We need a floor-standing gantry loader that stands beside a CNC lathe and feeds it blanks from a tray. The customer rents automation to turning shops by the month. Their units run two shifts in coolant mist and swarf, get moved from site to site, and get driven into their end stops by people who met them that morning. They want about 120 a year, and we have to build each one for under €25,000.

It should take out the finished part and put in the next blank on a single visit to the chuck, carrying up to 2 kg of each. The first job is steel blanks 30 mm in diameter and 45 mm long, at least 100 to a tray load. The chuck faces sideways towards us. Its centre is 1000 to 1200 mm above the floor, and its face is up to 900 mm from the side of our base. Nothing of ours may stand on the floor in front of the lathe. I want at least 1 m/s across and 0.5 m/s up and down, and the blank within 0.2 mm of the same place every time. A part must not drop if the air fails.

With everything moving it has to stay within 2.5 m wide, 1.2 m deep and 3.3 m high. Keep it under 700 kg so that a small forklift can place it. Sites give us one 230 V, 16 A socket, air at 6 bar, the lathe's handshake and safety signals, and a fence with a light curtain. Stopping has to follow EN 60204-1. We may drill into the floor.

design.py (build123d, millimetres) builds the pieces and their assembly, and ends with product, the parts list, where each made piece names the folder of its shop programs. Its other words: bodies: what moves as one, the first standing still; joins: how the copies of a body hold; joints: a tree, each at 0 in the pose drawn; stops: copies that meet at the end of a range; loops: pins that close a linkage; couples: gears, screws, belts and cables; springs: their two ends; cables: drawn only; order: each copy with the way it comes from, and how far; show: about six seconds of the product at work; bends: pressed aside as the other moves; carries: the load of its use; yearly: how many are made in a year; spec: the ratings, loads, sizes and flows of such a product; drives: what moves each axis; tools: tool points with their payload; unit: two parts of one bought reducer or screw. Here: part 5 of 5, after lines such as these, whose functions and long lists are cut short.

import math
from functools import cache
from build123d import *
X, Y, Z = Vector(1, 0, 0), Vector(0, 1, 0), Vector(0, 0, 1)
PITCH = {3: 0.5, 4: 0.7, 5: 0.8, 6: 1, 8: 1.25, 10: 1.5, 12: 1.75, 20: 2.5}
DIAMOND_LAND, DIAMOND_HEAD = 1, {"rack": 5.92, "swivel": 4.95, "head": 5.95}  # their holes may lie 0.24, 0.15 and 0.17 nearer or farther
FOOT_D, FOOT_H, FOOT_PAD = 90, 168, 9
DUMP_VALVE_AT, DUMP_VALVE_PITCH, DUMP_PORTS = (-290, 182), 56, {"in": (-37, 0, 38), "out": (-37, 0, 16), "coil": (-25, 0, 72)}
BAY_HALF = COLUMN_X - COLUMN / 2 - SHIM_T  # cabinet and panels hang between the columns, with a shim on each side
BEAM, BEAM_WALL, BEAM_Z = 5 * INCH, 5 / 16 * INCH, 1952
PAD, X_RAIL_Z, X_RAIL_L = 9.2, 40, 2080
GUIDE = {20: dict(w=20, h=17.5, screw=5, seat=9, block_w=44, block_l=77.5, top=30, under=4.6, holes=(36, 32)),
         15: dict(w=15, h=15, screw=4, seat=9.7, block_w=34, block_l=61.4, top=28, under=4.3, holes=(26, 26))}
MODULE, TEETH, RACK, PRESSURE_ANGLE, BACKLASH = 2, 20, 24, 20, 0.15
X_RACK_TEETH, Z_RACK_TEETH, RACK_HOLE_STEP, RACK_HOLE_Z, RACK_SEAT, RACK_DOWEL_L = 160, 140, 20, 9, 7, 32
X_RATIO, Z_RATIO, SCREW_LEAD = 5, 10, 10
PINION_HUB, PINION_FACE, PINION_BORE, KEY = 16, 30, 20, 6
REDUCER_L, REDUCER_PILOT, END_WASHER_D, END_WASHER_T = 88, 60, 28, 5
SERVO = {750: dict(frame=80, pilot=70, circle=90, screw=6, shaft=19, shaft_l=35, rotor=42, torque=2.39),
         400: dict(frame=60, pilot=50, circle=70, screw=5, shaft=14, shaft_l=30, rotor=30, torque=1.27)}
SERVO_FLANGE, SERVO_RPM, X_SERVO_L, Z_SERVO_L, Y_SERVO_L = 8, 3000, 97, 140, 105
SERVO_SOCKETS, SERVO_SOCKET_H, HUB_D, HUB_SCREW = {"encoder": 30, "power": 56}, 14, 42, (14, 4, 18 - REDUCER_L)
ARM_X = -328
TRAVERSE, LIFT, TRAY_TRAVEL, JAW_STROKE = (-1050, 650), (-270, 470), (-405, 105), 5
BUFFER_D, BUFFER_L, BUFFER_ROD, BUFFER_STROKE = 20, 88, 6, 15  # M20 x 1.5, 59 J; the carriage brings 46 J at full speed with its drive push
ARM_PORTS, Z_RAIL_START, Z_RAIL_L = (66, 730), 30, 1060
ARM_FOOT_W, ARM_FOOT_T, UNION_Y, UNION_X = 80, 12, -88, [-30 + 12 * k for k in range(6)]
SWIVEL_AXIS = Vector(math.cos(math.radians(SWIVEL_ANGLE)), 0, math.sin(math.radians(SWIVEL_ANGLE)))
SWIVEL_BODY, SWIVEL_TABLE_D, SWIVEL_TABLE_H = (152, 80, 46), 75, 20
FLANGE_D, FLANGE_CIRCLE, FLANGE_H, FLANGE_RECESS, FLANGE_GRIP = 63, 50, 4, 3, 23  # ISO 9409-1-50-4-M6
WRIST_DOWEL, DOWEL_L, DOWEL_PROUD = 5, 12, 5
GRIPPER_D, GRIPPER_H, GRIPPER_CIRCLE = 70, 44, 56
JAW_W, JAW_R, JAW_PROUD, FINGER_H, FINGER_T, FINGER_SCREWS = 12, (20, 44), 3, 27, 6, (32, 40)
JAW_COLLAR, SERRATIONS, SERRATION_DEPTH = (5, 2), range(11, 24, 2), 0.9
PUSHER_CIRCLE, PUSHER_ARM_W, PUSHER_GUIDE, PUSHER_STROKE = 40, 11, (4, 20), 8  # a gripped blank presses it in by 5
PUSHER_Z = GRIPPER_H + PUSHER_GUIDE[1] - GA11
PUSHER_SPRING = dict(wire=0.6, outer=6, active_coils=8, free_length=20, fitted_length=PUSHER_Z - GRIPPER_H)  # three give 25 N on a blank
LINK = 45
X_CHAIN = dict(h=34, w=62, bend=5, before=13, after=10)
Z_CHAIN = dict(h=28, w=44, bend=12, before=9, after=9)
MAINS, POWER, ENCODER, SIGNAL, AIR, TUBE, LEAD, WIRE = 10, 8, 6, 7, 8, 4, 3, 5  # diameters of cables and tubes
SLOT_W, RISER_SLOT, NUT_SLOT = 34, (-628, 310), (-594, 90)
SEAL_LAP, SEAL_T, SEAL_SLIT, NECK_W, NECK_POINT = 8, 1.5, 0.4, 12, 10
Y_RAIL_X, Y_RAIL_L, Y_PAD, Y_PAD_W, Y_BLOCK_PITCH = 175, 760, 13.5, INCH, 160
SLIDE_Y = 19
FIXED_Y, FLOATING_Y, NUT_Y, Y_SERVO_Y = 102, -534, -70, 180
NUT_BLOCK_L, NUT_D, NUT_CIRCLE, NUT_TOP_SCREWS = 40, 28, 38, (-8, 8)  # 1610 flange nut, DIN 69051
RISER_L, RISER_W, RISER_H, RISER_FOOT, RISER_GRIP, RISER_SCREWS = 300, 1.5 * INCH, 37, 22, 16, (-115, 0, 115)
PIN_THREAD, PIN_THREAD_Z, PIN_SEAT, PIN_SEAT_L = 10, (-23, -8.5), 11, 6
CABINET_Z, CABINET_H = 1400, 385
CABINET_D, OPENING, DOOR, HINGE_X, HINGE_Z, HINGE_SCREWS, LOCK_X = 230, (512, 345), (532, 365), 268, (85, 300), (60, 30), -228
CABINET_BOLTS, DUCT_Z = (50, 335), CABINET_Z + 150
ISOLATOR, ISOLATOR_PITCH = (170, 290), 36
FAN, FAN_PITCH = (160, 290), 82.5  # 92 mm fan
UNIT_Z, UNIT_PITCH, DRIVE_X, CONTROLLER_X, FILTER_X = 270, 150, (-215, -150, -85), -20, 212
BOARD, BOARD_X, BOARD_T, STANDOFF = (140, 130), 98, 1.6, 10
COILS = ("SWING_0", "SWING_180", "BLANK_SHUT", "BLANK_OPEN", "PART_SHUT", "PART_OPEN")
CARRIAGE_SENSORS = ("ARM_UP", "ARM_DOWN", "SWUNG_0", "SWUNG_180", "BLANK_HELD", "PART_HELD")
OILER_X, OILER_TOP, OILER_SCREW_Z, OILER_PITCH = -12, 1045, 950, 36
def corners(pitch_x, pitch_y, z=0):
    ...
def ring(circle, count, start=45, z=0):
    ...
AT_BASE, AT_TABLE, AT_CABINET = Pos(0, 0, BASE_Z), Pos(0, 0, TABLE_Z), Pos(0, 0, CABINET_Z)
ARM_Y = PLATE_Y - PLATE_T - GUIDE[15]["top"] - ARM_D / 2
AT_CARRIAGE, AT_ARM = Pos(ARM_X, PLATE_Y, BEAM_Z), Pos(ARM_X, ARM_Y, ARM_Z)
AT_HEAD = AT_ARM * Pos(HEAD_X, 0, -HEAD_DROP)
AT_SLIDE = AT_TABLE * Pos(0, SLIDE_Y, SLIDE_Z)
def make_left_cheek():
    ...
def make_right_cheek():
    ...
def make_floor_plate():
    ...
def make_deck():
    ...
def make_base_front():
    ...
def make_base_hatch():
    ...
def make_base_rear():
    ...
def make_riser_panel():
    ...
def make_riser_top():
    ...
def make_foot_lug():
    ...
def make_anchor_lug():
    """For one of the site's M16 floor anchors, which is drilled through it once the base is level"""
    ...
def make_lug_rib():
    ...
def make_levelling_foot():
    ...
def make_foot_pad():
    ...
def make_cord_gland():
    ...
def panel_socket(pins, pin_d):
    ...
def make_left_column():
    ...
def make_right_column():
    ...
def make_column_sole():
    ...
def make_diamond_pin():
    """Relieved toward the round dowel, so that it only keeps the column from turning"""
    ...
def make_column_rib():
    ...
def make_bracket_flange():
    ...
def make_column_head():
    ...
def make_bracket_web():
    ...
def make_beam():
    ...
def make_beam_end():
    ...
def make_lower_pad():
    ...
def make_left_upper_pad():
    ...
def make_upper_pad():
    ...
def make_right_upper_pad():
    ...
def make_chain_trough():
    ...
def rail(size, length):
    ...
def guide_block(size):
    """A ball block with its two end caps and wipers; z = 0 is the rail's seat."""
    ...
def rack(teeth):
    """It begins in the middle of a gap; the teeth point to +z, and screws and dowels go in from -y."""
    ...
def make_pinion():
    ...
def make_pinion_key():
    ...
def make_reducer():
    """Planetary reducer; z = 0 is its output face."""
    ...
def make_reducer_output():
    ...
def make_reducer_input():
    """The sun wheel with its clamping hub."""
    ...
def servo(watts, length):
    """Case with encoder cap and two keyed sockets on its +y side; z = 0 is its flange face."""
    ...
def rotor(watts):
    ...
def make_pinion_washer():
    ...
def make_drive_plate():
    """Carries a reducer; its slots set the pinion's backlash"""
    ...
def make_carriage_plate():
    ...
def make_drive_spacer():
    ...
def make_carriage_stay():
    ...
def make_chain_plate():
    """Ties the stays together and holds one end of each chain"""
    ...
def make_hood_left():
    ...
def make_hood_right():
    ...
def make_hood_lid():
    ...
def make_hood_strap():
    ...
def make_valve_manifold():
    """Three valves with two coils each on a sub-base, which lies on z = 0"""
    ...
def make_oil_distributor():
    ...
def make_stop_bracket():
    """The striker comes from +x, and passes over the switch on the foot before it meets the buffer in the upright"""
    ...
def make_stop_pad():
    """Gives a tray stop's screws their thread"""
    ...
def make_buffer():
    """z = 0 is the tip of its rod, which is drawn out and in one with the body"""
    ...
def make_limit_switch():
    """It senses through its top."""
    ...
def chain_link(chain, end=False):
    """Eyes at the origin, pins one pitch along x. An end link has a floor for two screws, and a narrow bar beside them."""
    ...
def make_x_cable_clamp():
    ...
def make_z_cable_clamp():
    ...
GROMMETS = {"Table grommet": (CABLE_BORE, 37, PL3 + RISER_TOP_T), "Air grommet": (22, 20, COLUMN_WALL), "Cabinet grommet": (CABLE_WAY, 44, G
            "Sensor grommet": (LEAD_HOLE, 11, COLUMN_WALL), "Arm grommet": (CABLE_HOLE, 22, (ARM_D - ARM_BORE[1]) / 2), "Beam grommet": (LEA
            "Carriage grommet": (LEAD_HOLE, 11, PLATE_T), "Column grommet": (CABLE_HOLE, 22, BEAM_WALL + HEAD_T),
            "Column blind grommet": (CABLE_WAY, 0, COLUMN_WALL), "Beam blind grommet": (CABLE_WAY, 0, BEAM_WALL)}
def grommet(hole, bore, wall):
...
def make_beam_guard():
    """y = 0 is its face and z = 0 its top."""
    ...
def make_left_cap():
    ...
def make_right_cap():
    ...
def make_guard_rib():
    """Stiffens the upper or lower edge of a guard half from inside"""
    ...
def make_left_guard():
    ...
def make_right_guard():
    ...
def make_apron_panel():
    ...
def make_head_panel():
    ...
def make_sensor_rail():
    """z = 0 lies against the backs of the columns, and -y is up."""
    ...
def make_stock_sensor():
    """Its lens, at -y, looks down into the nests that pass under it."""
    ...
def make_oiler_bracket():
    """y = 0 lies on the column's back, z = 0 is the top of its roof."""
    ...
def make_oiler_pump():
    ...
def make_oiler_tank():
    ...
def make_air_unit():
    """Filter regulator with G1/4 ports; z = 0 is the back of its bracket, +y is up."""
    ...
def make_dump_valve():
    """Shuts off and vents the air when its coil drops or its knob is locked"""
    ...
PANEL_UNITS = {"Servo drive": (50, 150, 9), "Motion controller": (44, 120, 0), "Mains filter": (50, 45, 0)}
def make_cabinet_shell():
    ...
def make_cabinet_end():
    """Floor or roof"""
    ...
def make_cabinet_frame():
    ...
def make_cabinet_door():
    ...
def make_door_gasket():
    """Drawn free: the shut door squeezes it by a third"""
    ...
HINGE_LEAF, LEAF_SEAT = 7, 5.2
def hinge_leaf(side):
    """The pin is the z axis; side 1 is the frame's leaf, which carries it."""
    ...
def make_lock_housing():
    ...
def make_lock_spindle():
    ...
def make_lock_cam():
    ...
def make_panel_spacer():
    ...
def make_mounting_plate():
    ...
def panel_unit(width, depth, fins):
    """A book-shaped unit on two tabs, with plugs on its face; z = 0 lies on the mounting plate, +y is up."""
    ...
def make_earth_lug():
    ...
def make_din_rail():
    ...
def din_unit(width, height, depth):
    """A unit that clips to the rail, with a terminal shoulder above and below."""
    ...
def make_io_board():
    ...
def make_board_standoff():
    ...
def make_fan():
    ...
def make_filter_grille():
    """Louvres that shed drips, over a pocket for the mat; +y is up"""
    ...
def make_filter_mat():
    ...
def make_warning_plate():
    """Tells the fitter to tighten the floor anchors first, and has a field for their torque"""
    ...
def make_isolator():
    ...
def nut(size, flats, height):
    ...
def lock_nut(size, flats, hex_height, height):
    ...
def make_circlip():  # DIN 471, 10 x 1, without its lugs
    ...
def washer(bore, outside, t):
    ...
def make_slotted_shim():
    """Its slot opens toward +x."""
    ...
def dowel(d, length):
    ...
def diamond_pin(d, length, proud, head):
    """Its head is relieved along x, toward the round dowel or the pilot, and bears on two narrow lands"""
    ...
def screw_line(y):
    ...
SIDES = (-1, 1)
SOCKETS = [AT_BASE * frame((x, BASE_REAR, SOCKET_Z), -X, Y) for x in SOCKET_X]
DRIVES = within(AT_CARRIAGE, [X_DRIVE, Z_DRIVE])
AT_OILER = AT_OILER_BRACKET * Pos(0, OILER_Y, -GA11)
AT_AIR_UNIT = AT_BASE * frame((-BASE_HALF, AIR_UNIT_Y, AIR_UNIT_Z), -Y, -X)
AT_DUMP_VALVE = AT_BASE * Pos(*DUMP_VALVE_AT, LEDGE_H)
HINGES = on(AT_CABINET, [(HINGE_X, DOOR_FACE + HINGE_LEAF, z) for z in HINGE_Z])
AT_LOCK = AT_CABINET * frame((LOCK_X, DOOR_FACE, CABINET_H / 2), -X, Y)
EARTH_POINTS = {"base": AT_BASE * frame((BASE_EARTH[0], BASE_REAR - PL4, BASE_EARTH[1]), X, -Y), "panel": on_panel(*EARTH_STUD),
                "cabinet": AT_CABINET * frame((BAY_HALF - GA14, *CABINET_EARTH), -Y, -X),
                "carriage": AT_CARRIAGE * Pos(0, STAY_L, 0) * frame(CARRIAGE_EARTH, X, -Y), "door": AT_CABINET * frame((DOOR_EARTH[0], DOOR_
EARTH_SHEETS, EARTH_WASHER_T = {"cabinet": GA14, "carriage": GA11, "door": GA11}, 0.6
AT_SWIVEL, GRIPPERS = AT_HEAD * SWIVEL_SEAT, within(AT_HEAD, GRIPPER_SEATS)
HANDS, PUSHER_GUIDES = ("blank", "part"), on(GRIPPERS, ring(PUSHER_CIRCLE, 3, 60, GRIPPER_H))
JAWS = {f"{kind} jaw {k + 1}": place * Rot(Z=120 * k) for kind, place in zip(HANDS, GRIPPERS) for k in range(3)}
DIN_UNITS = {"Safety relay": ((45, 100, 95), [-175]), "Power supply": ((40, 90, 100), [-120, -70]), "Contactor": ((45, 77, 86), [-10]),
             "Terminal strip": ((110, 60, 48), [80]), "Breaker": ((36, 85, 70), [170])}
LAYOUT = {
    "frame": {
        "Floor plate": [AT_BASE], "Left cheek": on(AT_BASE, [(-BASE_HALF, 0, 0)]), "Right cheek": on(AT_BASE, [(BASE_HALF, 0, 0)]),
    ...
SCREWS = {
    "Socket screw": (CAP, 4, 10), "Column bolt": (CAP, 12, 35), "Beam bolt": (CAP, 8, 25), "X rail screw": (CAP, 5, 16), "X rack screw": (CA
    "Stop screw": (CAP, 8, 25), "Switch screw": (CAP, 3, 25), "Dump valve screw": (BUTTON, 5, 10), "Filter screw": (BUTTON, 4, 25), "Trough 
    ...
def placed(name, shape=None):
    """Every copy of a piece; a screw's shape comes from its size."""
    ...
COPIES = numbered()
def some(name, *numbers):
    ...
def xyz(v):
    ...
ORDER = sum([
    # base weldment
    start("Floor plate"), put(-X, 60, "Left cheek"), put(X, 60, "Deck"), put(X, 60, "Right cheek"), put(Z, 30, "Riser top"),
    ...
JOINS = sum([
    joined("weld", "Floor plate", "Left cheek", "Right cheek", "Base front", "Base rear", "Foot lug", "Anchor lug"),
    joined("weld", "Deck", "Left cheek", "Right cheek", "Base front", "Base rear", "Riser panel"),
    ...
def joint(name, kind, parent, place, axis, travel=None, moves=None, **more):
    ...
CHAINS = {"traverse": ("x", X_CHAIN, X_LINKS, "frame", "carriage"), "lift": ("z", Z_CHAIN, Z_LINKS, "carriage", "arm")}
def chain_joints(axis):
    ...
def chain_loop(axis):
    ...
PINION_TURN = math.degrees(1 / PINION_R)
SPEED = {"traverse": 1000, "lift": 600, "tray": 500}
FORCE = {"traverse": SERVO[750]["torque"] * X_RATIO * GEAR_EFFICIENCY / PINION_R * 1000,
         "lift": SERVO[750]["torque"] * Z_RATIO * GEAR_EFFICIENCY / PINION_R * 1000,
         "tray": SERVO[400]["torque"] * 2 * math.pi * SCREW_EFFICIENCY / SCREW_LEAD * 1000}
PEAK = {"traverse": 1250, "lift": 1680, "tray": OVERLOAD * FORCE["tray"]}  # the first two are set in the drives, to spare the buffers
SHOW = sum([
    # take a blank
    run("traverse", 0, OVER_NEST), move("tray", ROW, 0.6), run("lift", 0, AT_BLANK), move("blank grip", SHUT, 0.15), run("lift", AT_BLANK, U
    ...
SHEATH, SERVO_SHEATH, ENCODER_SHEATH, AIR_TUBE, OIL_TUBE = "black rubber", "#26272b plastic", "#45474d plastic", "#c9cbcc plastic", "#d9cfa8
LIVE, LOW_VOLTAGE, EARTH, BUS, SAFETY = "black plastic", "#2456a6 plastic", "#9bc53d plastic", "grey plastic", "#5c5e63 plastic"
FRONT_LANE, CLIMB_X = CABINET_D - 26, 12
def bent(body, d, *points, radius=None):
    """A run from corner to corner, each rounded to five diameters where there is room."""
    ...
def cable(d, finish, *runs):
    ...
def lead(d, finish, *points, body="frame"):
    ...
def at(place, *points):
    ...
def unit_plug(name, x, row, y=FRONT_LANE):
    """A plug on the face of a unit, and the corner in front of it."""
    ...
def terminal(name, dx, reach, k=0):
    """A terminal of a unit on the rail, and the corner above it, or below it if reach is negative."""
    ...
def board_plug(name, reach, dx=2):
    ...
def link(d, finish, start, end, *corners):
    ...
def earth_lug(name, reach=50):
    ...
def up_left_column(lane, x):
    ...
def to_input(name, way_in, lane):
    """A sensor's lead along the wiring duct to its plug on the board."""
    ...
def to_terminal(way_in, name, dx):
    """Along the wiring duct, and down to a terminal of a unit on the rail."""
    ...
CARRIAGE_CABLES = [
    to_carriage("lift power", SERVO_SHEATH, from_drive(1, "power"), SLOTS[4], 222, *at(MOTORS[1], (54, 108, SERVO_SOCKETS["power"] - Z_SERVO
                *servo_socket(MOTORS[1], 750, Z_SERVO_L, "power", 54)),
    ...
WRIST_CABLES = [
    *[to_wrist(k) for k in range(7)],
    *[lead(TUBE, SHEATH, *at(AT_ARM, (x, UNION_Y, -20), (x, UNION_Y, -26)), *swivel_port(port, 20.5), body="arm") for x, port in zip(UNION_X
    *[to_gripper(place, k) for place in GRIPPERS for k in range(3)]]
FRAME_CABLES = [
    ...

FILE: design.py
    lead(AIR, AIR_TUBE, *at(AT_AIR_UNIT, (-34, 4, 30), (-90, 4, 30)), *at(AT_DUMP_VALVE, (-85, 0, 230), (-85, 0, DUMP_PORTS["in"][2]), DUMP_PORTS["in"])),
    lead(LEAD, SAFETY, *at(AT_DUMP_VALVE, DUMP_PORTS["coil"], (-55, 0, DUMP_PORTS["coil"][2])), (-390, 142, 760), (-390, 142, 900), (-426, 138, 915), (-426, 32, 960),
         *to_terminal(lambda x: up_left_column((0, -18), x), "Safety relay", -19)),
    lead(LEAD, SHEATH, *at(AT_AIR_UNIT, (0, 20, 55), (0, 70, 55)), *to_input("AIR_OK", up_left_column, (3, -9))),
    lead(TUBE, SHEATH, *at(AT_OILER, (-40, -36, -12), (-62, -36, -12), (-62, -56, -70), (-64, -106, -70)), *up_left_column((-3, -9), 14), (14, 70, CABINET_Z + UNIT_Z + 75),
         *reversed(board_plug("OIL", 48)))]
CABINET_WIRING = [
    link(WIRE, LIVE, at(AT_CABINET, (-285, ISOLATOR[0], ISOLATOR[1] + 11), (-285, ISOLATOR[0], CABINET_H - 20)), terminal("Breaker", 9, 60), *at(AT_CABINET, (179, 130, CABINET_H - 20))),
    link(WIRE, LIVE, terminal("Breaker", 9, -22), unit_plug("Mains filter", FILTER_X, -1, 110), *at(AT_CABINET, (FILTER_X, 110, 15))),
    link(WIRE, LIVE, unit_plug("Mains filter", FILTER_X, 1, 120), terminal("Contactor", 12, 50)),
    link(WIRE, LIVE, unit_plug("Mains filter", FILTER_X, 0, 190), terminal("Power supply", 10, -22, 1), *at(AT_CABINET, (-60, 190, 13))),
    link(WIRE, LIVE, terminal("Power supply", -10, -22, 1), terminal("Power supply", -10, -22)),
    link(WIRE, LIVE, terminal("Contactor", 12, -26), unit_plug("Servo drive", DRIVE_X[2], 0.85, 216), *at(AT_CABINET, (2, 216, 15))),
    *[link(d, finish, unit_plug("Servo drive", a, row - 0.15), unit_plug("Servo drive", b, row + 0.15))
      for a, b in zip(DRIVE_X, DRIVE_X[1:]) for d, finish, row in ((WIRE, LIVE, 1), (WIRE, BUS, 0), (LEAD, LOW_VOLTAGE, -1))],
    link(WIRE, BUS, unit_plug("Servo drive", DRIVE_X[2], -0.15), unit_plug("Motion controller", CONTROLLER_X, 0.8)),
    link(LEAD, LOW_VOLTAGE, terminal("Safety relay", -12, 40), unit_plug("Servo drive", DRIVE_X[0], -0.85), (-187, FRONT_LANE, DUCT_Z + 20)),
    link(LEAD, LOW_VOLTAGE, terminal("Safety relay", 0, -16), terminal("Contactor", -12, -27), *at(AT_CABINET, (-150, 60, 14), (-50, 60, 14))),
    link(LEAD, LOW_VOLTAGE, terminal("Safety relay", 0, 48), unit_plug("Motion controller", CONTROLLER_X, -0.8, 195), (-175, 195, DUCT_Z + 28)),
    link(LEAD, LOW_VOLTAGE, terminal("Power supply", -16, -20), terminal("Safety relay", 18, -15)),
    link(LEAD, LOW_VOLTAGE, terminal("Power supply", 0, -29, 1), terminal("Safety relay", 9, -24)),
    link(LEAD, LOW_VOLTAGE, terminal("Power supply", 0, 40), unit_plug("Motion controller", CONTROLLER_X, 1.25, 224), (-120, 224, DUCT_Z + 15)),
    link(LEAD, LOW_VOLTAGE, terminal("Power supply", 10, 50, 1), board_plug("SUPPLY", 70, 0), (40, 98, DUCT_Z + 25)),
    *[link(WIRE, LOW_VOLTAGE, board_plug(name, 140, 14), unit_plug("Motion controller", CONTROLLER_X, row, 168)) for name, row in (("COMMANDS", 1.05), ("SIGNALS", 0.22))],
    link(LEAD, LOW_VOLTAGE, board_plug("VALVE_SUPPLY", 158, 0), terminal("Safety relay", 5, 34), (20, 186, DUCT_Z + 14), (-170, 186, DUCT_Z + 14)),
    link(LEAD, LOW_VOLTAGE, terminal("Safety relay", -6, 54), unit_plug("Servo drive", DRIVE_X[1], 1.28, 193), (-181, 182, DUCT_Z + 34)),
    link(LEAD, SHEATH, board_plug("FAN", 60), at(AT_CABINET, *((BAY_HALF - 14, y, FAN[1] + 23) for y in (FAN[0] - 46, 88)))),
    *[link(LEAD, LOW_VOLTAGE, terminal("Terminal strip", 44 - 8 * k, 56), board_plug(name, 52 + 3 * k), (124 - 8 * k, 80 + 3 * k, DUCT_Z + 16))
      for k, name in enumerate(CARRIAGE_SENSORS + COILS)],
    link(TUBE, EARTH, at(SOCKETS[0], (0, -8, -14), (0, -8, -45)), earth_lug("base")),
    link(TUBE, EARTH, terminal("Terminal strip", 38, -24), earth_lug("panel")),
    link(TUBE, EARTH, terminal("Terminal strip", 30, -30), earth_lug("cabinet")),
    cable(TUBE, EARTH, bent("frame", TUBE, *terminal("Terminal strip", 22, -36), *at(AT_CABINET, (102, 90, 14))),
          bent("door", TUBE, *at(EARTH_POINTS["door"], (70, 60, 40), (70, 0, 40)), *reversed(earth_lug("door", 70))))]
CABLES = CARRIAGE_CABLES + WRIST_CABLES + FRAME_CABLES + CABINET_WIRING


# ---------------------------------------------------------------- pieces

WHITE, ORANGE, SILVER, BLACK, DARK = "#efeee8 paint", "#f7941d paint", "aluminium", "black plastic", "#35363b paint"
STEEL, SHEET_STEEL, ALUMINIUM = "mild steel S235", "steel DC01", "aluminium 6061-T6"


def made(material, finish, *names):
    return {name: {"folder": name.lower().replace(" ", "_"), "material": material, "finish": finish} for name in names}


def bought(unit, finish, grams, material=None, threads=None):
    return {"bought": unit, "finish": finish, "grams": grams, **({"material": material} if material else {}), **({"threads": threads} if threads else {})}


def tapped(points, way, size, depth, pitch=None, male=False):
    return [{"male": male, "d": size, "pitch": pitch or PITCH[size], "from": xyz(Vector(p)), "to": xyz(Vector(p) + way * depth)} for p in points]


def stud(size, z0, z1, pitch=None):
    return tapped([(0, 0, z0)], Z, size, z1 - z0, pitch, True)


def guide_unit(axis, size, length, grams_a_mm, block_grams):
    g, unit = GUIDE[size], f"linear guide HGH{size}CA, rail {length} long, preloaded ball blocks with wipers"
    return {f"{axis} rail": bought(unit, "steel", round(length * grams_a_mm), "bearing steel 100Cr6"),
            f"{axis} block": bought(unit, "blackened steel", block_grams, "bearing steel 100Cr6", tapped(corners(*g["holes"], g["top"]), -Z, g["screw"], g["screw"] + 1))}


def reducer_unit(axis, ratio):
    unit, circle = f"planetary reducer, frame 80, {ratio}:1, lip-sealed output bearings, clamping hub", SERVO[750]["circle"]
    return {f"{axis} reducer": bought(unit, SILVER, 1500, None, tapped(ring(circle, 4), -Z, 6, 12) + tapped(ring(circle, 4, z=-REDUCER_L), Z, 6, 15)),
            f"{axis} reducer output": bought(unit, "steel", 370, None, tapped([(0, 0, PINION_FACE + RACK - 0.5)], -Z, 6, 15)),
            f"{axis} reducer input": bought(unit, "steel", 290, None, tapped([Vector(HUB_SCREW) - Y * 5], -Y, 5, 12))}


def servo_unit(axis, watts, extra, case_grams, rotor_grams):
    unit = f"AC servo motor 230 V {watts} W, {SERVO[watts]['torque']} N m at {SERVO_RPM} rpm, 17-bit multi-turn absolute encoder{extra}"
    return {f"{axis} servo": bought(unit, "black paint", case_grams), f"{axis} rotor": bought(unit, "steel", rotor_grams)}


def chain_unit(axis, chain, grams):
    unit = f"energy chain {chain['h']} x {chain['w']}, pitch {LINK}, end links with strain relief"
    return {f"{axis} chain link": bought(unit, BLACK, grams, "PA6-GF30"), f"{axis} cable clamp": bought(unit, "black rubber", 8, "rubber NBR"),
            f"{axis} chain end": bought(unit, BLACK, grams + 5, "PA6-GF30")}


RACK_SET, BALL_SCREW = "rack and pinion set, module 2, hardened", "ball screw 16 x 10, C7, flange nut with wipers"
FIXED_UNIT, FLOATING_UNIT = "BK12 support with a sealed pair of 7001 angular-contact ball bearings", "BF12 support with a 6000-2RS ball bearing"
# Two parts of 2 kg swing into the swivel's stops with 0.9 J, and tilt its table with 12.5 N m in a buffer stop, which is too much for it
SWIVEL_UNIT = "pneumatic rotary actuator, size 50, 180 degrees, 5.6 N m at 6 bar, ball bearings for 9.7 N m, shock absorbers of 1.3 J, two switches, air feed-through and slip ring"
GRIPPER_UNIT = "three-jaw pneumatic gripper, 40 mm cylinder with wedge-hook gearbox, 200 N a jaw at 6 bar, jaw switch, centring sleeves"
PENDANT_UNIT, FOOT_UNIT, OILER_UNIT = "teach pendant 24 V 8 W with two-channel emergency stop", "levelling foot M20, 90 mm", "oil pump 24 V 10 W with 0.3 litre tank"
HINGE_UNIT, LOCK_UNIT, FILTER_UNIT = "cabinet hinge, 180 degrees", "quarter-turn cam lock with detent", "louvred air filter IP54 with G3 mat, 120 square"

PIECES = {
    **made(STEEL, WHITE, "Left cheek", "Right cheek", "Floor plate", "Deck", "Base front", "Base rear", "Riser panel", "Riser top", "Foot lug", "Anchor lug", "Lug rib",
           "Left column", "Right column", "Column sole", "Column rib", "Bracket flange", "Column head", "Bracket web", "Beam", "Beam end",
           "Lower pad", "Left upper pad", "Upper pad", "Right upper pad",
           "Table pan", "Table end", "Table rail pad", "Rear rail pad", "Screw pad", "Support pad", "Table cleat", "Table gusset", "Table rib", "Stop pad", "Guard rib", "Cabinet frame"),
    **made(SHEET_STEEL, WHITE, "Chain trough", "Table cover", "Pendant hook", "Beam guard", "Left cap", "Right cap", "Left guard", "Right guard", "Apron panel",
           "Head panel", "Cabinet shell", "Cabinet end", "Cabinet door", "Base hatch"),
    **made(SHEET_STEEL, ORANGE, "Hood left", "Hood right", "Hood lid"),
    **made(SHEET_STEEL, "zinc steel", "Chain plate", "Chain anchor", "Hood strap"), **made(SHEET_STEEL, DARK, "Oiler bracket"),
    **made(STEEL, "zinc steel", "Mounting plate"),
    **made(STEEL, "blackened steel", "Drive plate", "Stop bracket", "Arm stop", "Pusher"), **made("spring steel", "blackened steel", "Pusher spring"),
    **made("free-cutting steel 11SMnPb30", "zinc steel", "Pinion washer", "Panel spacer", "Tray pin"),
    **made("alloy steel 42CrMo4", "blackened steel", "Finger"),
    **made(ALUMINIUM, SILVER, "Carriage plate", "Drive spacer", "Carriage stay", "Arm foot", "Wrist adapter", "Gripper head", "Nut bracket", "Motor plate",
           "Slide riser", "Slide plate"),
    **made(ALUMINIUM, DARK, "Arm cap"), **made("aluminium 6063-T6", SILVER, "Arm", "Sensor rail"),
    **made("acetal (POM)", BLACK, "Tray base"), **made("acetal (POM)", "#4a4a50 plastic", "Nest plate"), **made("FR4", "green", "IO board"),
    **guide_unit("X", 20, X_RAIL_L, 2.21, 300), **guide_unit("Y", 15, Y_RAIL_L, 1.45, 180), **guide_unit("Z", 15, Z_RAIL_L, 1.45, 180),
    **reducer_unit("X", X_RATIO), **reducer_unit("Z", Z_RATIO),
    **servo_unit("X", 750, "", 1710, 490), **servo_unit("Z", 750, ", spring-applied 24 V brake of 3.2 N m", 2360, 490), **servo_unit("Y", 400, "", 950, 250),
    **chain_unit("X", X_CHAIN, 34), **chain_unit("Z", Z_CHAIN, 25),
    "X rack": bought(RACK_SET, "blackened steel", 4050, "steel C45"), "Z rack": bought(RACK_SET, "blackened steel", 3520, "steel C45"),
    "Pinion": bought(RACK_SET, "blackened steel", 230, "case-hardening steel 16MnCr5"), "Pinion key": bought("parallel key DIN 6885 A 6 x 6 x 28", "steel", 8),
    "Ball screw": bought(BALL_SCREW, "steel", 1000, None, stud(12, 9, 25, 1)), "Ball nut": bought(BALL_SCREW, "steel", 240),
    "Fixed support": bought(FIXED_UNIT, "blackened steel", 310), "Fixed bearing outer": bought(FIXED_UNIT, "steel", 24), "Fixed bearing inner": bought(FIXED_UNIT, "steel", 18),
    "Floating support": bought(FLOATING_UNIT, "blackened steel", 260), "Floating bearing outer": bought(FLOATING_UNIT, "steel", 11), "Floating bearing inner": bought(FLOATING_UNIT, "steel", 8),
    "Screw locknut": bought("bearing locknut M12 x 1", "blackened steel", 20, None, tapped([(0, 0, 8)], Z, 12, 14, 1)),
    "Coupling": bought("flexible clamp coupling 30 x 34, bores 10 and 14", SILVER, 50),
    "Swivel body": bought(SWIVEL_UNIT, SILVER, 2050), "Swivel table": bought(SWIVEL_UNIT, SILVER, 400, None, tapped(ring(FLANGE_CIRCLE, 4, 0, SWIVEL_BODY[2] + SWIVEL_TABLE_H), -Z, 6, 14)),
    "Gripper body": bought(GRIPPER_UNIT, DARK, 340, None, tapped(ring(PUSHER_CIRCLE, 3, 60, GRIPPER_H), -Z, 3, 7)), "Gripper piston": bought(GRIPPER_UNIT, "steel", 95),
    "Gripper jaw": bought(GRIPPER_UNIT, "steel", 38, None, tapped([(x, 0, GRIPPER_H + JAW_PROUD + JAW_COLLAR[1]) for x in FINGER_SCREWS], -Z, 3, 10)),
    "Pusher guide": bought("shoulder screw 4 x 20, M3", "blackened steel", 3, None, stud(3, 0, -6)),
    "Air union": bought("push-in bulkhead union for 4 mm tube, M8", "brass", 12, None, stud(8, 0, -20)),
    "Valve manifold": bought("manifold of double-solenoid valves 24 V 1 W: one 5/3 closed centre, two detented 5/2 with check valves; sensor junction", SILVER, 560),
    "Dump valve": bought("lockable 3/2 soft-start and dump solenoid valve G1/4, 24 V 2 W, with silencer", BLACK, 380),
    "Oil distributor": bought("metering oil distributor", "brass", 140),
    "Buffer": bought("hydraulic shock absorber M20 x 1.5, stroke 15, 59 J", "blackened steel", 150, None, stud(BUFFER_D, 6 - BUFFER_L, -BUFFER_STROKE, 1.5)),
    "Buffer nut": bought("lock nut M20 x 1.5, 27 across flats", "blackened steel", 15, None, tapped([(0, 0, 0)], Z, BUFFER_D, 6, 1.5)),
    "Limit switch": bought("inductive block switch, PNP normally closed, 24 V 0.2 W, 10 mm range on steel and aluminium, M8 plug", BLACK, 25),
    "Diamond pin": bought("hardened diamond locating pin 8 m6 x 28", "steel", 9),
    "Rack diamond pin": bought(f"hardened diamond locating pin 6 m6 x {RACK_DOWEL_L}, head {DIAMOND_HEAD['rack']}", "steel", 4.5),
    "Swivel diamond pin": bought(f"hardened diamond locating pin {WRIST_DOWEL} m6 x {DOWEL_L}, head {DIAMOND_HEAD['swivel']}", "steel", 1.5),
    "Head diamond pin": bought(f"hardened diamond locating pin 6 m6 x {DOWEL_L}, head {DIAMOND_HEAD['head']}", "steel", 2),
    "Slotted shim": bought("laminated slotted shim 35 x 30 x 1.5", "steel", 10, "stainless steel 304"),
    "Nut shim": bought("laminated shim 30 x 12 x 1.5 with two holes", "steel", 3, "stainless steel 304"),
    **{name: {"bought": f"self-adhesive slit sealing strip 50 x 1.5, {end - begin + 2 * SEAL_LAP} long", "finish": "black rubber", "material": "rubber NBR"}
       for name, (begin, end) in (("Riser seal", RISER_SLOT), ("Nut seal", NUT_SLOT))},
    "Filter grille": bought(FILTER_UNIT, "grey plastic", 90, "ABS"), "Filter mat": bought(FILTER_UNIT, "white plastic", 3, "foam"),
    "Levelling foot": bought(FOOT_UNIT, "chrome", 1200, None, stud(20, 54, FOOT_H)), "Foot pad": bought(FOOT_UNIT, "#e2561f plastic", 65),
    "Mains inlet": bought("keyed industrial inlet 250 V 16 A, two poles and earth", "grey paint", 110), "Lathe socket": bought("keyed signal socket 24 V, 24 poles", "grey paint", 110),
    "Guard socket": bought("keyed signal socket 24 V, 8 poles", "grey paint", 110),
    "Cord gland": bought("cable gland M20 x 1.5 with strain relief", BLACK, 12, None, stud(20, 0, -9, 1.5)),
    "Door gasket": {"bought": "self-adhesive foam strip 8 x 3", "finish": "black rubber", "material": "foam"},
    "Circlip": {"bought": "circlip DIN 471 10 x 1", "finish": "blackened steel", "material": "spring steel", "flexible": True},
    "Conduit": {**bought("corrugated nylon conduit hose 42.5", BLACK, 110, "PA6"), "flexible": True},
    "Conduit fitting": bought("conduit clamp fitting M40", BLACK, 40, None, stud(40, 0, -9, 1.5)),
    "Conduit nut": bought("conduit lock ring M40 x 1.5", BLACK, 8, None, tapped([(0, 0, 0)], Z, 40, 6, 1.5)),
    "Cable clip": bought("screw-on cable clip", BLACK, 2, None, tapped([(0, 0, 0)], Z, 4, 8)),
    "Stock sensor": bought("photoelectric sensor 24 V 0.5 W", BLACK, 25),
    "Oiler pump": bought(OILER_UNIT, DARK, 700, None, tapped([(s * OILER_PITCH / 2, 0, 0) for s in SIDES], -Z, 5, 10)), "Oiler tank": bought(OILER_UNIT, "#7a5a30 plastic", 380),
    "Air unit": bought("filter regulator G1/4 with gauge and pressure switch", BLACK, 280),
    "Pendant": bought(PENDANT_UNIT, BLACK, 1100), "Pendant screen": bought(PENDANT_UNIT, "#33343a plastic", 120), "Pendant keys": bought(PENDANT_UNIT, "#dfe3ea plastic", 20),
    "Pendant dial": bought(PENDANT_UNIT, "chrome", 90), "Emergency stop": bought(PENDANT_UNIT, "#d0202c plastic", 20), "Mode switch": bought(PENDANT_UNIT, "chrome", 20),
    "Servo drive": bought("servo drive 230 V 750 W, 5.5 A, 17 A peak, safe torque off, braking resistor, dynamic brake, brake output", "#2b2d31 plastic", 1000),
    "Motion controller": bought("motion controller 24 V 12 W, EtherCAT", "grey plastic", 500), "Mains filter": bought("mains filter 250 V 16 A", "zinc steel", 450),
    "Safety relay": bought("safety relay 24 V 4 W: three two-channel inputs, four instant and four delayed contacts, rail clip", "yellow plastic", 320),
    "Power supply": bought("power supply 230 V to 24 V 2.5 A, rail clip", "#3d5f91 plastic", 330),
    "Contactor": bought("contactor 230 V 18 A, 24 V coil, rail clip", "grey plastic", 480), "Terminal strip": bought("terminal strip with earth terminals, rail clip", "grey plastic", 160),
    "Breaker": bought("two-pole circuit breaker 230 V C16, rail clip", "white plastic", 220), "DIN rail": bought("top-hat rail 35 x 7.5, EN 60715", "zinc steel", 165),
    "Board standoff": bought("hexagon standoff M3 x 10, male and female", "brass", 2, None, stud(3, 0, -6) + tapped([(0, 0, STANDOFF)], -Z, 3, 7)),
    **{name: {"bought": f"rubber grommet for a {hole} mm hole, " + (f"bore {bore}" if bore else "closed"), "finish": "black rubber", "material": "rubber NBR"} for name, (hole, bore, _) in GROMMETS.items()},
    "Earth washer": {"bought": "toothed lock washer DIN 6798 A 5.3", "finish": "zinc steel"}, "Earth lug": bought("earth ring terminal M5, 4 mm2", "zinc steel", 2, "copper"),
    "Fan": bought("fan 92 mm, 24 V 2 W", BLACK, 90, None, tapped(corners(FAN_PITCH, FAN_PITCH), Z, 4, 12)),
    "Warning plate": bought("self-adhesive aluminium plate 110 x 70 x 1, engraved: do not switch on before all four floor anchors are tightened; with a field for their torque",
                            "#f2c230 paint", 21, ALUMINIUM),
    "Isolator": bought("lockable main switch 230 V 20 A", BLACK, 130, None, tapped([(0, s * ISOLATOR_PITCH / 2, 0) for s in SIDES], Z, 4, 10)),
    "Frame leaf": bought(HINGE_UNIT, "black paint", 95), "Hinge nut": bought("weld nut DIN 929 M5", WHITE, 1.4, STEEL, tapped([(0, 0, 0)], Z, 5, 4)),
    "Door leaf": bought(HINGE_UNIT, "black paint", 85, None, tapped([(-HINGE_SCREWS[0] / 2, 0, s * HINGE_SCREWS[1] / 2) for s in SIDES], -Y, 5, HINGE_LEAF)),
    "Lock housing": bought(LOCK_UNIT, "chrome", 35, None, stud(22, 0, -14, 1.5)), "Lock spindle": bought(LOCK_UNIT, "chrome", 18, None, tapped([(0, 0, -17)], Z, 5, 12)),
    "Lock cam": bought("cranked tongue for a quarter-turn lock", "zinc steel", 22), "Lock nut": bought("lock ring M22 x 1.5", "zinc steel", 8, None, tapped([(0, 0, 0)], Z, 22, 4, 1.5)),
    "Foot nut": {"bought": "ISO4035 M20"}, "Tray pin nut": {"bought": "ISO7040 M10"}, "Filter nut": {"bought": "ISO10511 M4"}, "Seam nut": {"bought": "ISO7040 M5"},
    "Strap nut": {"bought": "ISO10511 M4"}, "Link nut": {"bought": "ISO10511 M4"}, "Earth nut": {"bought": "ISO4032 M5"},
    "Drive washer": {"bought": "ISO7089 M6"}, "Column dowel": {"bought": "ISO2338 8x28"},
    "Beam washer": {"bought": "ISO7089 M8"}, "Rack dowel": {"bought": f"ISO2338 6x{RACK_DOWEL_L}"}, "Wrist dowel": {"bought": f"ISO2338 {WRIST_DOWEL}x{DOWEL_L}"},
    **{name: {"bought": f"{standard} M{size}x{length}", "finish": "zinc steel" if name in ("Cap screw", "Guard screw") else "blackened steel"} for name, (standard, size, length) in SCREWS.items()},
}
PIECES["Tray pin"]["threads"] = stud(PIN_THREAD, *PIN_THREAD_Z)

if __name__ == "__main__":
    assembly = Compound(children=[
        *placed("Floor plate", make_floor_plate()),  # Floor plate
        *placed("Left cheek", make_left_cheek()),  # Left cheek
        *placed("Right cheek", make_right_cheek()),  # Right cheek
        *placed("Deck", make_deck()),  # Deck
        *placed("Riser top", make_riser_top()),  # Riser top
        *placed("Base front", make_base_front()),  # Base front
        *placed("Base rear", make_base_rear()),  # Base rear
        *placed("Riser panel", make_riser_panel()),  # Riser panel
        *placed("Foot lug", make_foot_lug()),  # Foot lug
        *placed("Anchor lug", make_anchor_lug()),  # Anchor lug
        *placed("Levelling foot", make_levelling_foot()),  # Levelling foot
        *placed("Foot pad", make_foot_pad()),  # Foot pad
        *placed("Foot nut", nut(20, 30, 10)),  # Foot nut
        *placed("Lug rib", make_lug_rib()),  # Lug rib
        *placed("Mains inlet", panel_socket(3, 4)),  # Mains inlet
        *placed("Lathe socket", panel_socket(24, 1)),  # Lathe socket
        *placed("Guard socket", panel_socket(8, 1.6)),  # Guard socket
        *placed("Left column", make_left_column()),  # Left column
        *placed("Right column", make_right_column()),  # Right column
        *placed("Column sole", make_column_sole()),  # Column sole
        *placed("Column rib", make_column_rib()),  # Column rib
        *placed("Column dowel", dowel(8, 28)),  # Column dowel
        *placed("Diamond pin", make_diamond_pin()),  # Diamond pin
        *placed("Bracket flange", make_bracket_flange()),  # Bracket flange
        *placed("Column head", make_column_head()),  # Column head
        *placed("Bracket web", make_bracket_web()),  # Bracket web
        *placed("Beam", make_beam()),  # Beam
        *placed("Beam end", make_beam_end()),  # Beam end
        *placed("Beam washer", washer(8.4, 16, 1.6)),  # Beam washer
        *placed("Lower pad", make_lower_pad()),  # Lower pad
        *placed("Left upper pad", make_left_upper_pad()),  # Left upper pad
        *placed("Upper pad", make_upper_pad()),  # Upper pad
        *placed("Right upper pad", make_right_upper_pad()),  # Right upper pad
        *placed("X rail", rail(20, X_RAIL_L)),  # X rail
        *placed("X rack", rack(X_RACK_TEETH)),  # X rack
        *placed("Rack dowel", dowel(6, RACK_DOWEL_L)),  # Rack dowel
        *placed("Rack diamond pin", diamond_pin(6, RACK_DOWEL_L, RACK, DIAMOND_HEAD["rack"])),  # Rack diamond pin
        *placed("Stop bracket", make_stop_bracket()),  # Stop bracket
        *placed("Buffer", make_buffer()),  # Buffer
        *placed("Limit switch", make_limit_switch()),  # Limit switch
        *placed("Buffer nut", nut(BUFFER_D, 27, 6)),  # Buffer nut
        *placed("Chain trough", make_chain_trough()),  # Chain trough
        *placed("X chain end", chain_link(X_CHAIN, end=True)),  # X chain end
        *placed("X cable clamp", make_x_cable_clamp()),  # X cable clamp
        *placed("Link nut", lock_nut(4, 7, 3.2, 5)),  # Link nut
        *placed("Conduit", make_conduit()),  # Conduit
        *placed("Conduit fitting", make_conduit_fitting()),  # Conduit fitting
        *placed("Conduit nut", nut(40, 48, 6)),  # Conduit nut
        *placed("Beam guard", make_beam_guard()),  # Beam guard
        *placed("Left cap", make_left_cap()),  # Left cap
        *placed("Right cap", make_right_cap()),  # Right cap
        *placed("Left guard", make_left_guard()),  # Left guard
        *placed("Right guard", make_right_guard()),  # Right guard
        *placed("Guard rib", make_guard_rib()),  # Guard rib
        *placed("Seam nut", lock_nut(5, 8, 4.7, 6.2)),  # Seam nut
        *placed("Apron panel", make_apron_panel()),  # Apron panel
        *placed("Head panel", make_head_panel()),  # Head panel
        *placed("Sensor rail", make_sensor_rail()),  # Sensor rail
        *placed("Stock sensor", make_stock_sensor()),  # Stock sensor
        *placed("Oiler bracket", make_oiler_bracket()),  # Oiler bracket
        *placed("Oiler pump", make_oiler_pump()),  # Oiler pump
        *placed("Oiler tank", make_oiler_tank()),  # Oiler tank
        *placed("Air unit", make_air_unit()),  # Air unit
        *placed("Dump valve", make_dump_valve()),  # Dump valve
        *placed("Table gusset", make_table_gusset()),  # Table gusset
        *placed("Table pan", make_table_pan()),  # Table pan
        *placed("Table cover", make_table_cover()),  # Table cover

        *placed("Riser seal", slot_seal(RISER_SLOT, SLIDE_Y, RISER_L)),  # Riser seal
        *placed("Nut seal", slot_seal(NUT_SLOT, NUT_Y, NUT_BLOCK_L)),  # Nut seal
        *placed("Table end", make_table_end()),  # Table end
        *placed("Table rib", make_table_rib()),  # Table rib
        *placed("Stop pad", make_stop_pad()),  # Stop pad
        *placed("Table cleat", make_table_cleat()),  # Table cleat
        *placed("Slotted shim", make_slotted_shim()),  # Slotted shim
        *placed("Table rail pad", make_table_rail_pad()),  # Table rail pad
        *placed("Rear rail pad", make_rear_rail_pad()),  # Rear rail pad
        *placed("Screw pad", make_screw_pad()),  # Screw pad
        *placed("Support pad", make_support_pad()),  # Support pad
        *placed("Cable clip", make_cable_clip()),  # Cable clip
        *placed("Y rail", rail(15, Y_RAIL_L)),  # Y rail
        *placed("Fixed support", make_fixed_support()),  # Fixed support
        *placed("Fixed bearing outer", bearing_pair(False)),  # Fixed bearing outer
        *placed("Floating support", make_floating_support()),  # Floating support
        *placed("Floating bearing outer", bearing_ring(10, 26, 8, False)),  # Floating bearing outer
        *placed("Motor plate", make_motor_plate()),  # Motor plate
        *placed("Y servo", servo(400, Y_SERVO_L)),  # Y servo
        *placed("Pendant hook", make_pendant_hook()),  # Pendant hook
        *placed("Pendant", make_pendant()),  # Pendant
        *placed("Pendant screen", make_pendant_screen()),  # Pendant screen
        *placed("Pendant keys", make_pendant_keys()),  # Pendant keys
        *placed("Pendant dial", make_handwheel()),  # Pendant dial
        *placed("Emergency stop", knob(22, 30, 20)),  # Emergency stop
        *placed("Mode switch", knob(24, 18, 12)),  # Mode switch
        *placed("Cabinet shell", make_cabinet_shell()),  # Cabinet shell
        *placed("Cabinet end", make_cabinet_end()),  # Cabinet end
        *placed("Cabinet frame", make_cabinet_frame()),  # Cabinet frame
        *placed("Frame leaf", hinge_leaf(1)),  # Frame leaf
        *placed("Hinge nut", nut(5, 10, 4)),  # Hinge nut
        *placed("Panel spacer", make_panel_spacer()),  # Panel spacer
        *placed("Mounting plate", make_mounting_plate()),  # Mounting plate
        *placed("Servo drive", panel_unit(*PANEL_UNITS["Servo drive"])),  # Servo drive
        *placed("Motion controller", panel_unit(*PANEL_UNITS["Motion controller"])),  # Motion controller
        *placed("Mains filter", panel_unit(*PANEL_UNITS["Mains filter"])),  # Mains filter
        *placed("DIN rail", make_din_rail()),  # DIN rail
        *placed("Safety relay", din_unit(*DIN_UNITS["Safety relay"][0])),  # Safety relay
        *placed("Power supply", din_unit(*DIN_UNITS["Power supply"][0])),  # Power supply
        *placed("Contactor", din_unit(*DIN_UNITS["Contactor"][0])),  # Contactor
        *placed("Terminal strip", din_unit(*DIN_UNITS["Terminal strip"][0])),  # Terminal strip
        *placed("Breaker", din_unit(*DIN_UNITS["Breaker"][0])),  # Breaker
        *placed("Earth lug", make_earth_lug()),  # Earth lug
        *placed("Earth washer", washer(5.3, 10, EARTH_WASHER_T)),  # Earth washer
        *placed("Earth nut", nut(5, 8, 4.7)),  # Earth nut
        *placed("Base hatch", make_base_hatch()),  # Base hatch
        *placed("Cord gland", make_cord_gland()),  # Cord gland
        *placed("Table grommet", grommet(*GROMMETS["Table grommet"])),  # Table grommet
        *placed("Air grommet", grommet(*GROMMETS["Air grommet"])),  # Air grommet
        *placed("Sensor grommet", grommet(*GROMMETS["Sensor grommet"])),  # Sensor grommet
        *placed("Cabinet grommet", grommet(*GROMMETS["Cabinet grommet"])),  # Cabinet grommet
        *placed("Beam grommet", grommet(*GROMMETS["Beam grommet"])),  # Beam grommet
        *placed("Column grommet", grommet(*GROMMETS["Column grommet"])),  # Column grommet
        *placed("Column blind grommet", grommet(*GROMMETS["Column blind grommet"])),  # Column blind grommet
        *placed("Beam blind grommet", grommet(*GROMMETS["Beam blind grommet"])),  # Beam blind grommet
        *placed("Board standoff", make_board_standoff()),  # Board standoff
        *placed("IO board", make_io_board()),  # IO board
        *placed("Fan", make_fan()),  # Fan
        *placed("Filter grille", make_filter_grille()),  # Filter grille
        *placed("Filter mat", make_filter_mat()),  # Filter mat
        *placed("Filter nut", lock_nut(4, 7, 3.2, 5)),  # Filter nut
        *placed("Warning plate", make_warning_plate()),  # Warning plate
        *placed("Isolator", make_isolator()),  # Isolator
        *placed("Carriage plate", make_carriage_plate()),  # Carriage plate
        *placed("X block", guide_block(20)),  # X block
        *placed("Z block", guide_block(15)),  # Z block
        *placed("Drive plate", make_drive_plate()),  # Drive plate
        *placed("X reducer", make_reducer()),  # X reducer
        *placed("Z reducer", make_reducer()),  # Z reducer
        *placed("X servo", servo(750, X_SERVO_L)),  # X servo
        *placed("Z servo", servo(750, Z_SERVO_L)),  # Z servo
        *placed("Drive spacer", make_drive_spacer()),  # Drive spacer
        *placed("Drive washer", washer(6.4, 12, 1.6)),  # Drive washer
        *placed("Carriage stay", make_carriage_stay()),  # Carriage stay
        *placed("Chain plate", make_chain_plate()),  # Chain plate
        *placed("Z chain end", chain_link(Z_CHAIN, end=True)),  # Z chain end
        *placed("Z cable clamp", make_z_cable_clamp()),  # Z cable clamp
        *placed("Carriage grommet", grommet(*GROMMETS["Carriage grommet"])),  # Carriage grommet
        *placed("Valve manifold", make_valve_manifold()),  # Valve manifold
        *placed("Oil distributor", make_oil_distributor()),  # Oil distributor
        *placed("Hood left", make_hood_left()),  # Hood left
        *placed("Hood right", make_hood_right()),  # Hood right
        *placed("Hood lid", make_hood_lid()),  # Hood lid
        *placed("Hood strap", make_hood_strap()),  # Hood strap
        *placed("Strap nut", lock_nut(4, 7, 3.2, 5)),  # Strap nut
        *placed("Arm", make_arm()),  # Arm
        *placed("Z rail", rail(15, Z_RAIL_L)),  # Z rail
        *placed("Z rack", rack(Z_RACK_TEETH)),  # Z rack
        *placed("Arm cap", make_arm_cap()),  # Arm cap
        *placed("Arm stop", make_arm_stop()),  # Arm stop
        *placed("Chain anchor", make_chain_anchor()),  # Chain anchor
        *placed("Arm grommet", grommet(*GROMMETS["Arm grommet"])),  # Arm grommet
        *placed("Arm foot", make_arm_foot()),  # Arm foot
        *placed("Air union", make_air_union()),  # Air union
        *placed("Wrist adapter", make_wrist_adapter()),  # Wrist adapter
        *placed("Swivel body", make_swivel_body()),  # Swivel body
        *placed("Swivel table", make_swivel_table()),  # Swivel table
        *placed("Gripper head", make_gripper_head()),  # Gripper head
        *placed("Swivel diamond pin", diamond_pin(WRIST_DOWEL, DOWEL_L, DOWEL_PROUD, DIAMOND_HEAD["swivel"])),  # Swivel diamond pin
        *placed("Head diamond pin", diamond_pin(6, DOWEL_L, DOWEL_PROUD, DIAMOND_HEAD["head"])),  # Head diamond pin
        *placed("Wrist dowel", dowel(WRIST_DOWEL, DOWEL_L)),  # Wrist dowel
        *placed("Gripper body", make_gripper_body()),  # Gripper body
        *placed("Gripper piston", make_gripper_piston()),  # Gripper piston
        *placed("Gripper jaw", make_gripper_jaw()),  # Gripper jaw
        *placed("Finger", make_finger()),  # Finger
        *placed("Pusher", make_pusher()),  # Pusher
        *placed("Pusher spring", make_pusher_spring()),  # Pusher spring
        *placed("Pusher guide", make_pusher_guide()),  # Pusher guide
        *placed("Y block", guide_block(15)),  # Y block
        *placed("Slide riser", make_slide_riser()),  # Slide riser
        *placed("Ball nut", make_ball_nut()),  # Ball nut
        *placed("Nut bracket", make_nut_bracket()),  # Nut bracket
        *placed("Nut shim", make_nut_shim()),  # Nut shim
        *placed("Slide plate", make_slide_plate()),  # Slide plate
        *placed("Tray pin", make_tray_pin()),  # Tray pin
        *placed("Tray pin nut", lock_nut(10, 16, 8.4, 11.4)),  # Tray pin nut
        *placed("Tray base", make_tray_base()),  # Tray base
        *placed("Nest plate", make_nest_plate()),  # Nest plate
        *placed("X reducer output", make_reducer_output()),  # X reducer output
        *placed("Pinion key", make_pinion_key()),  # Pinion key
        *placed("Pinion", make_pinion()),  # Pinion
        *placed("Pinion washer", make_pinion_washer()),  # Pinion washer
        *placed("Z reducer output", make_reducer_output()),  # Z reducer output
        *placed("X rotor", rotor(750)),  # X rotor
        *placed("X reducer input", make_reducer_input()),  # X reducer input
        *placed("Z rotor", rotor(750)),  # Z rotor
        *placed("Z reducer input", make_reducer_input()),  # Z reducer input
        *placed("Ball screw", make_ball_screw()),  # Ball screw
        *placed("Screw locknut", make_screw_locknut()),  # Screw locknut
        *placed("Coupling", make_coupling()),  # Coupling
        *placed("Y rotor", rotor(400)),  # Y rotor
        *placed("Fixed bearing inner", bearing_pair(True)),  # Fixed bearing inner
        *placed("Floating bearing inner", bearing_ring(10, 26, 8, True)),  # Floating bearing inner
        *placed("Circlip", make_circlip()),  # Circlip
        *placed("Cabinet door", make_cabinet_door()),  # Cabinet door
        *placed("Door leaf", hinge_leaf(-1)),  # Door leaf
        *placed("Lock housing", make_lock_housing()),  # Lock housing
        *placed("Lock nut", nut(22, 27, 4)),  # Lock nut
        *placed("Door gasket", make_door_gasket()),  # Door gasket
        *placed("Lock spindle", make_lock_spindle()),  # Lock spindle
        *placed("Lock cam", make_lock_cam()),  # Lock cam
        *placed("X chain link", chain_link(X_CHAIN)),  # X chain link
        *placed("Z chain link", chain_link(Z_CHAIN)),  # Z chain link
        *placed("Socket screw"),  # Socket screw
        *placed("Column bolt"),  # Column bolt
        *placed("Beam bolt"),  # Beam bolt
        *placed("X rail screw"),  # X rail screw
        *placed("X rack screw"),  # X rack screw
        *placed("Stop screw"),  # Stop screw
        *placed("Switch screw"),  # Switch screw
        *placed("Trough screw"),  # Trough screw
        *placed("Link screw"),  # Link screw
        *placed("Cap screw"),  # Cap screw
        *placed("Guard screw"),  # Guard screw
        *placed("Seam screw"),  # Seam screw
        *placed("Panel screw"),  # Panel screw
        *placed("Sensor rail screw"),  # Sensor rail screw
        *placed("Stock sensor screw"),  # Stock sensor screw
        *placed("Oiler bracket screw"),  # Oiler bracket screw
        *placed("Oiler screw"),  # Oiler screw
        *placed("Air unit screw"),  # Air unit screw
        *placed("Dump valve screw"),  # Dump valve screw
        *placed("Table bolt"),  # Table bolt
        *placed("Gusset screw"),  # Gusset screw
        *placed("Cover screw"),  # Cover screw
        *placed("Clip screw"),  # Clip screw
        *placed("Y rail screw"),  # Y rail screw
        *placed("Support screw"),  # Support screw
        *placed("Motor plate screw"),  # Motor plate screw
        *placed("Y servo screw"),  # Y servo screw
        *placed("Hook screw"),  # Hook screw
        *placed("Cabinet bolt"),  # Cabinet bolt
        *placed("Leaf screw"),  # Leaf screw
        *placed("Spacer screw"),  # Spacer screw
        *placed("Unit screw"),  # Unit screw
        *placed("DIN rail screw"),  # DIN rail screw
        *placed("Earth screw"),  # Earth screw
        *placed("Earth bolt"),  # Earth bolt
        *placed("Hatch screw"),  # Hatch screw
        *placed("Board screw"),  # Board screw
        *placed("Fan screw"),  # Fan screw
        *placed("Filter screw"),  # Filter screw
        *placed("Isolator screw"),  # Isolator screw
        *placed("X block screw"),  # X block screw
        *placed("Z block screw"),  # Z block screw
        *placed("Reducer screw"),  # Reducer screw
        *placed("Servo screw"),  # Servo screw
        *placed("X drive screw"),  # X drive screw
        *placed("Z drive screw"),  # Z drive screw
        *placed("Stay screw"),  # Stay screw
        *placed("Chain plate screw"),  # Chain plate screw
        *placed("Valve screw"),  # Valve screw
        *placed("Distributor screw"),  # Distributor screw
        *placed("Hood screw"),  # Hood screw
        *placed("Strap screw"),  # Strap screw
        *placed("Z rail screw"),  # Z rail screw
        *placed("Z rack screw"),  # Z rack screw
        *placed("Arm cap screw"),  # Arm cap screw
        *placed("Arm stop screw"),  # Arm stop screw
        *placed("Anchor screw"),  # Anchor screw
        *placed("Arm foot screw"),  # Arm foot screw
        *placed("Adapter screw"),  # Adapter screw
        *placed("Swivel screw"),  # Swivel screw
        *placed("Head screw"),  # Head screw
        *placed("Flange screw"),  # Flange screw
        *placed("Gripper screw"),  # Gripper screw
        *placed("Finger screw"),  # Finger screw
        *placed("Riser screw"),  # Riser screw
        *placed("Ball nut screw"),  # Ball nut screw
        *placed("Slide screw"),  # Slide screw
        *placed("Tray screw"),  # Tray screw
        *placed("Pinion screw"),  # Pinion screw
        *placed("Hub screw"),  # Hub screw
        *placed("Hinge screw"),  # Hinge screw
        *placed("Lock screw"),  # Lock screw
    ])

product = {
    "name": "Gantry loading cell",
    "yearly": 120,
    "pieces": PIECES,
    "bodies": {body: [copy for copy, (_, owner, _) in COPIES.items() if owner == body] for body in LAYOUT},
    "joins": JOINS,
    "joints": [
        joint("traverse", "slide", "frame", AT_CARRIAGE, X, TRAVERSE, "carriage", after={"lift": LIFT[1]}),
        joint("lift", "slide", "carriage", Pos(ARM_X, ARM_Y, BEAM_Z), Z, LIFT, "arm"),
        joint("swivel", "hinge", "arm", AT_HEAD, SWIVEL_AXIS, (0, 180), "head"),
        joint("tray", "slide", "frame", AT_SLIDE, Y, TRAY_TRAVEL),
        *[joint(f"{kind} grip", "slide", "head", place * Pos(0, 0, 16), -place.z_axis.direction, (0, JAW_STROKE)) for kind, place in zip(HANDS, GRIPPERS)],
        *[joint(name, "slide", "head", place * Pos(JAW_R[0], 0, GRIPPER_H), -place.x_axis.direction, (0, JAW_STROKE)) for name, place in JAWS.items()],
        *[joint(f"{kind} pusher", "slide", "head", place * Pos(0, 0, PUSHER_Z), -place.z_axis.direction, (0, PUSHER_STROKE)) for kind, place in zip(HANDS, GRIPPERS)],
        *[joint(f"{axis} {shaft}", "hinge", "carriage", place, Y) for axis, place in zip(CHAINS, DRIVES) for shaft in ("pinion", "rotor")],
        joint("tray screw", "hinge", "frame", screw_line(FIXED_Y), Y),
        joint("door", "hinge", "frame", HINGES[0], -Z, (0, 180), after={"lock": 90}),
        joint("lock", "hinge", "door", AT_LOCK, Y, holds_by=["Lock housing-1", "Lock spindle-1"]),  # the lock turns a quarter only
        *chain_joints("traverse"), *chain_joints("lift")],
    "loops": [chain_loop(axis) for axis in CHAINS],
    "stops": [{"joint": name, "at": at, "between": [a, b]} for name, at, a, b in (
        ("traverse", TRAVERSE[0], "Carriage plate-1", "Buffer-1"), ("traverse", TRAVERSE[1], "Carriage plate-1", "Buffer-2"),
        ("tray", TRAY_TRAVEL[0], "Slide riser-1", "Buffer-3"), ("tray", TRAY_TRAVEL[1], "Slide riser-1", "Buffer-4"),
        ("lift", LIFT[1], "Arm stop-1", "Buffer-5"), ("lift", LIFT[0], "Arm stop-2", "Buffer-6"),
        ("blank pusher", 0, "Pusher-1", "Pusher guide-1"), ("blank pusher", PUSHER_STROKE, "Pusher-1", "Gripper body-1"),
        ("part pusher", 0, "Pusher-2", "Pusher guide-4"), ("part pusher", PUSHER_STROKE, "Pusher-2", "Gripper body-2"))],
    "springs": [{"copy": f"Pusher spring-{k + 1}", "from": ["head", xyz(place.position)], "to": [f"{HANDS[k // 3]} pusher", xyz(*at(place, (0, 0, PUSHER_SPRING["fitted_length"])))]}
                for k, place in enumerate(PUSHER_GUIDES)],
    "bends": [[seal, copy] for seal, *neck_parts in (("Riser seal-1", "Slide riser-1", *some("Slide screw", 1, 2, 3)), ("Riser seal-2", "Slide riser-2", *some("Slide screw", 4, 5, 6)),
                                                    ("Nut seal-1", "Nut bracket-1", *some("Slide screw", 7, 8))) for copy in neck_parts],
    "couples": [
        {"follows": "traverse pinion", "drive": "traverse", "ratio": PINION_TURN, "between": ["Pinion-1", "X rack-2"], "unit": True},
        {"follows": "lift pinion", "drive": "lift", "ratio": PINION_TURN, "between": ["Pinion-2", "Z rack-1"], "unit": True},
        {"follows": "traverse rotor", "drive": "traverse pinion", "ratio": X_RATIO, "between": ["X reducer input-1", "X reducer output-1"], "unit": True},
        {"follows": "lift rotor", "drive": "lift pinion", "ratio": Z_RATIO, "between": ["Z reducer input-1", "Z reducer output-1"], "unit": True},
        {"follows": "tray screw", "drive": "tray", "ratio": -360 / SCREW_LEAD, "between": ["Ball screw-1", "Ball nut-1"], "unit": True},
        *[{"follows": jaw, "drive": f"{HANDS[k // 3]} grip", "ratio": 1, "between": [f"Gripper jaw-{k + 1}", f"Gripper piston-{k // 3 + 1}"], "unit": True} for k, jaw in enumerate(JAWS)]],
    "drives": [
        *[{"joint": name, "by": [f"{axis} servo-1", f"{axis} rotor-1"], "rated": round(FORCE[name]), "peak": round(PEAK[name]), "speed": SPEED[name], "brake": axis == "Z"}
          for name, axis in (("traverse", "X"), ("lift", "Z"), ("tray", "Y"))],
        {"joint": "swivel", "by": ["Swivel body-1", "Swivel table-1"], "rated": 5.6, "peak": 6.5, "speed": 240},
        *[{"joint": f"{kind} grip", "by": [f"Gripper body-{k}", f"Gripper piston-{k}"], "rated": 640, "peak": 700, "speed": 25} for k, kind in enumerate(HANDS, 1)]],
    # The drives limit the lift to 15 m/s2: a part of 2 kg and the pusher then pull with 75 N on teeth that hold 180 N.
    "tools": [{"on": f"Gripper body-{k}", "at": xyz((place * Pos(0, 0, GRIPPER_H + 18)).position), "payload_kg": 2} for k, place in enumerate(GRIPPERS, 1)],
    # 230 V, 16 A: mains inlet, main switch, C16 breaker, filter; on to both power supplies, and through the contactor to the three drives (2.5 mm2).
    # 24 V logic, 2.5 A, first power supply: motion controller 0.5 A, pendant 0.35 A, safety relay and contactor coil 0.45 A.
    # 24 V field, 2.5 A, second power supply: I/O board 0.7 A, fused 2 A; through the safety relay the valves 0.15 A, fused 1 A, the dump valve 0.1 A and the brake 0.5 A.
    # Traverse and lift servos, 5.1 A, 15.3 A peak: drives 1 and 2; 8 mm power (1.5 mm2) and 6 mm encoder cables through conduit and traverse chain.
    # Tray servo, 2.6 A, 7.8 A peak: drive 3; the same two cables through the right column, the riser and the table.
    # Lift brake: a delayed contact of the safety relay, drive 2's own brake output, and on by two cores of the lift servo's power cable.
    # Six valve coils: an output each, fed by an instant contact of the safety relay; terminal strip, 7 mm signal cable through conduit and traverse chain, manifold.
    # Lift limits, swivel and jaw switches: six inputs; slip ring, 5 mm cable in the lift chain, manifold, signal cable, terminal strip.
    # Traverse and tray limits, stock sensors, pressure switch: seven inputs, a 3 mm lead each. Limit switches open when they trip, so a broken lead stops the axis.
    # Oil pump and fan: outputs OIL and FAN, a lead each. The lathe's handshake comes from the lathe socket to the motion controller.
    # Safety inputs, two channels each: the pendant's button, looped through its plug; the lathe's stop and door, by a 6 mm cable from the lathe socket,
    # which takes two contacts back to the lathe; the site's fence and the light curtain before the tray, by a 6 mm cable from the guard socket.
    # A stop is of category 1 (EN 60204-1). At once the controller brakes all three axes, the valves lose their supply and the dump valve vents the air:
    # the swivel stands on its closed centre, and the grippers keep their hold. After 0.2 s the drives' torque, the contactor and the lift brake drop.
    # Earth, 4 mm2: a wire from the mains inlet to the base, and one up the right column to the terminal strip; from there a wire each to mounting plate,
    # cabinet, door and carriage. Drives and filter are screwed to the bare mounting plate, and each motor cable has an earth core.
    # Air, 6 bar: the site's hose, filter regulator, dump valve, 8 mm tube, manifold, six 4 mm tubes to the swivel and through it to the grippers.
    # Oil: pump, 4 mm line, distributor, a 3 mm line to each of the carriage's eight blocks. Racks, tray guides and ball screw are greased by hand.
    "cables": CABLES,
    "order": ORDER,
    "show": SHOW,
    "carries": [{"on": ["Nest plate-1"], "newtons": 400}],  # 121 blanks weigh 300 N
    "spec": {"grams": 560000, "volts": 230, "watts": 2100,
             "flows": [{"of": "air", "bar": 6, "in": xyz(a), "out": xyz(b), "bore": 2.5} for a, b in [at(AT_ARM, (UNION_X[0], UNION_Y, 14), (UNION_X[0], UNION_Y, -18))]]},
}
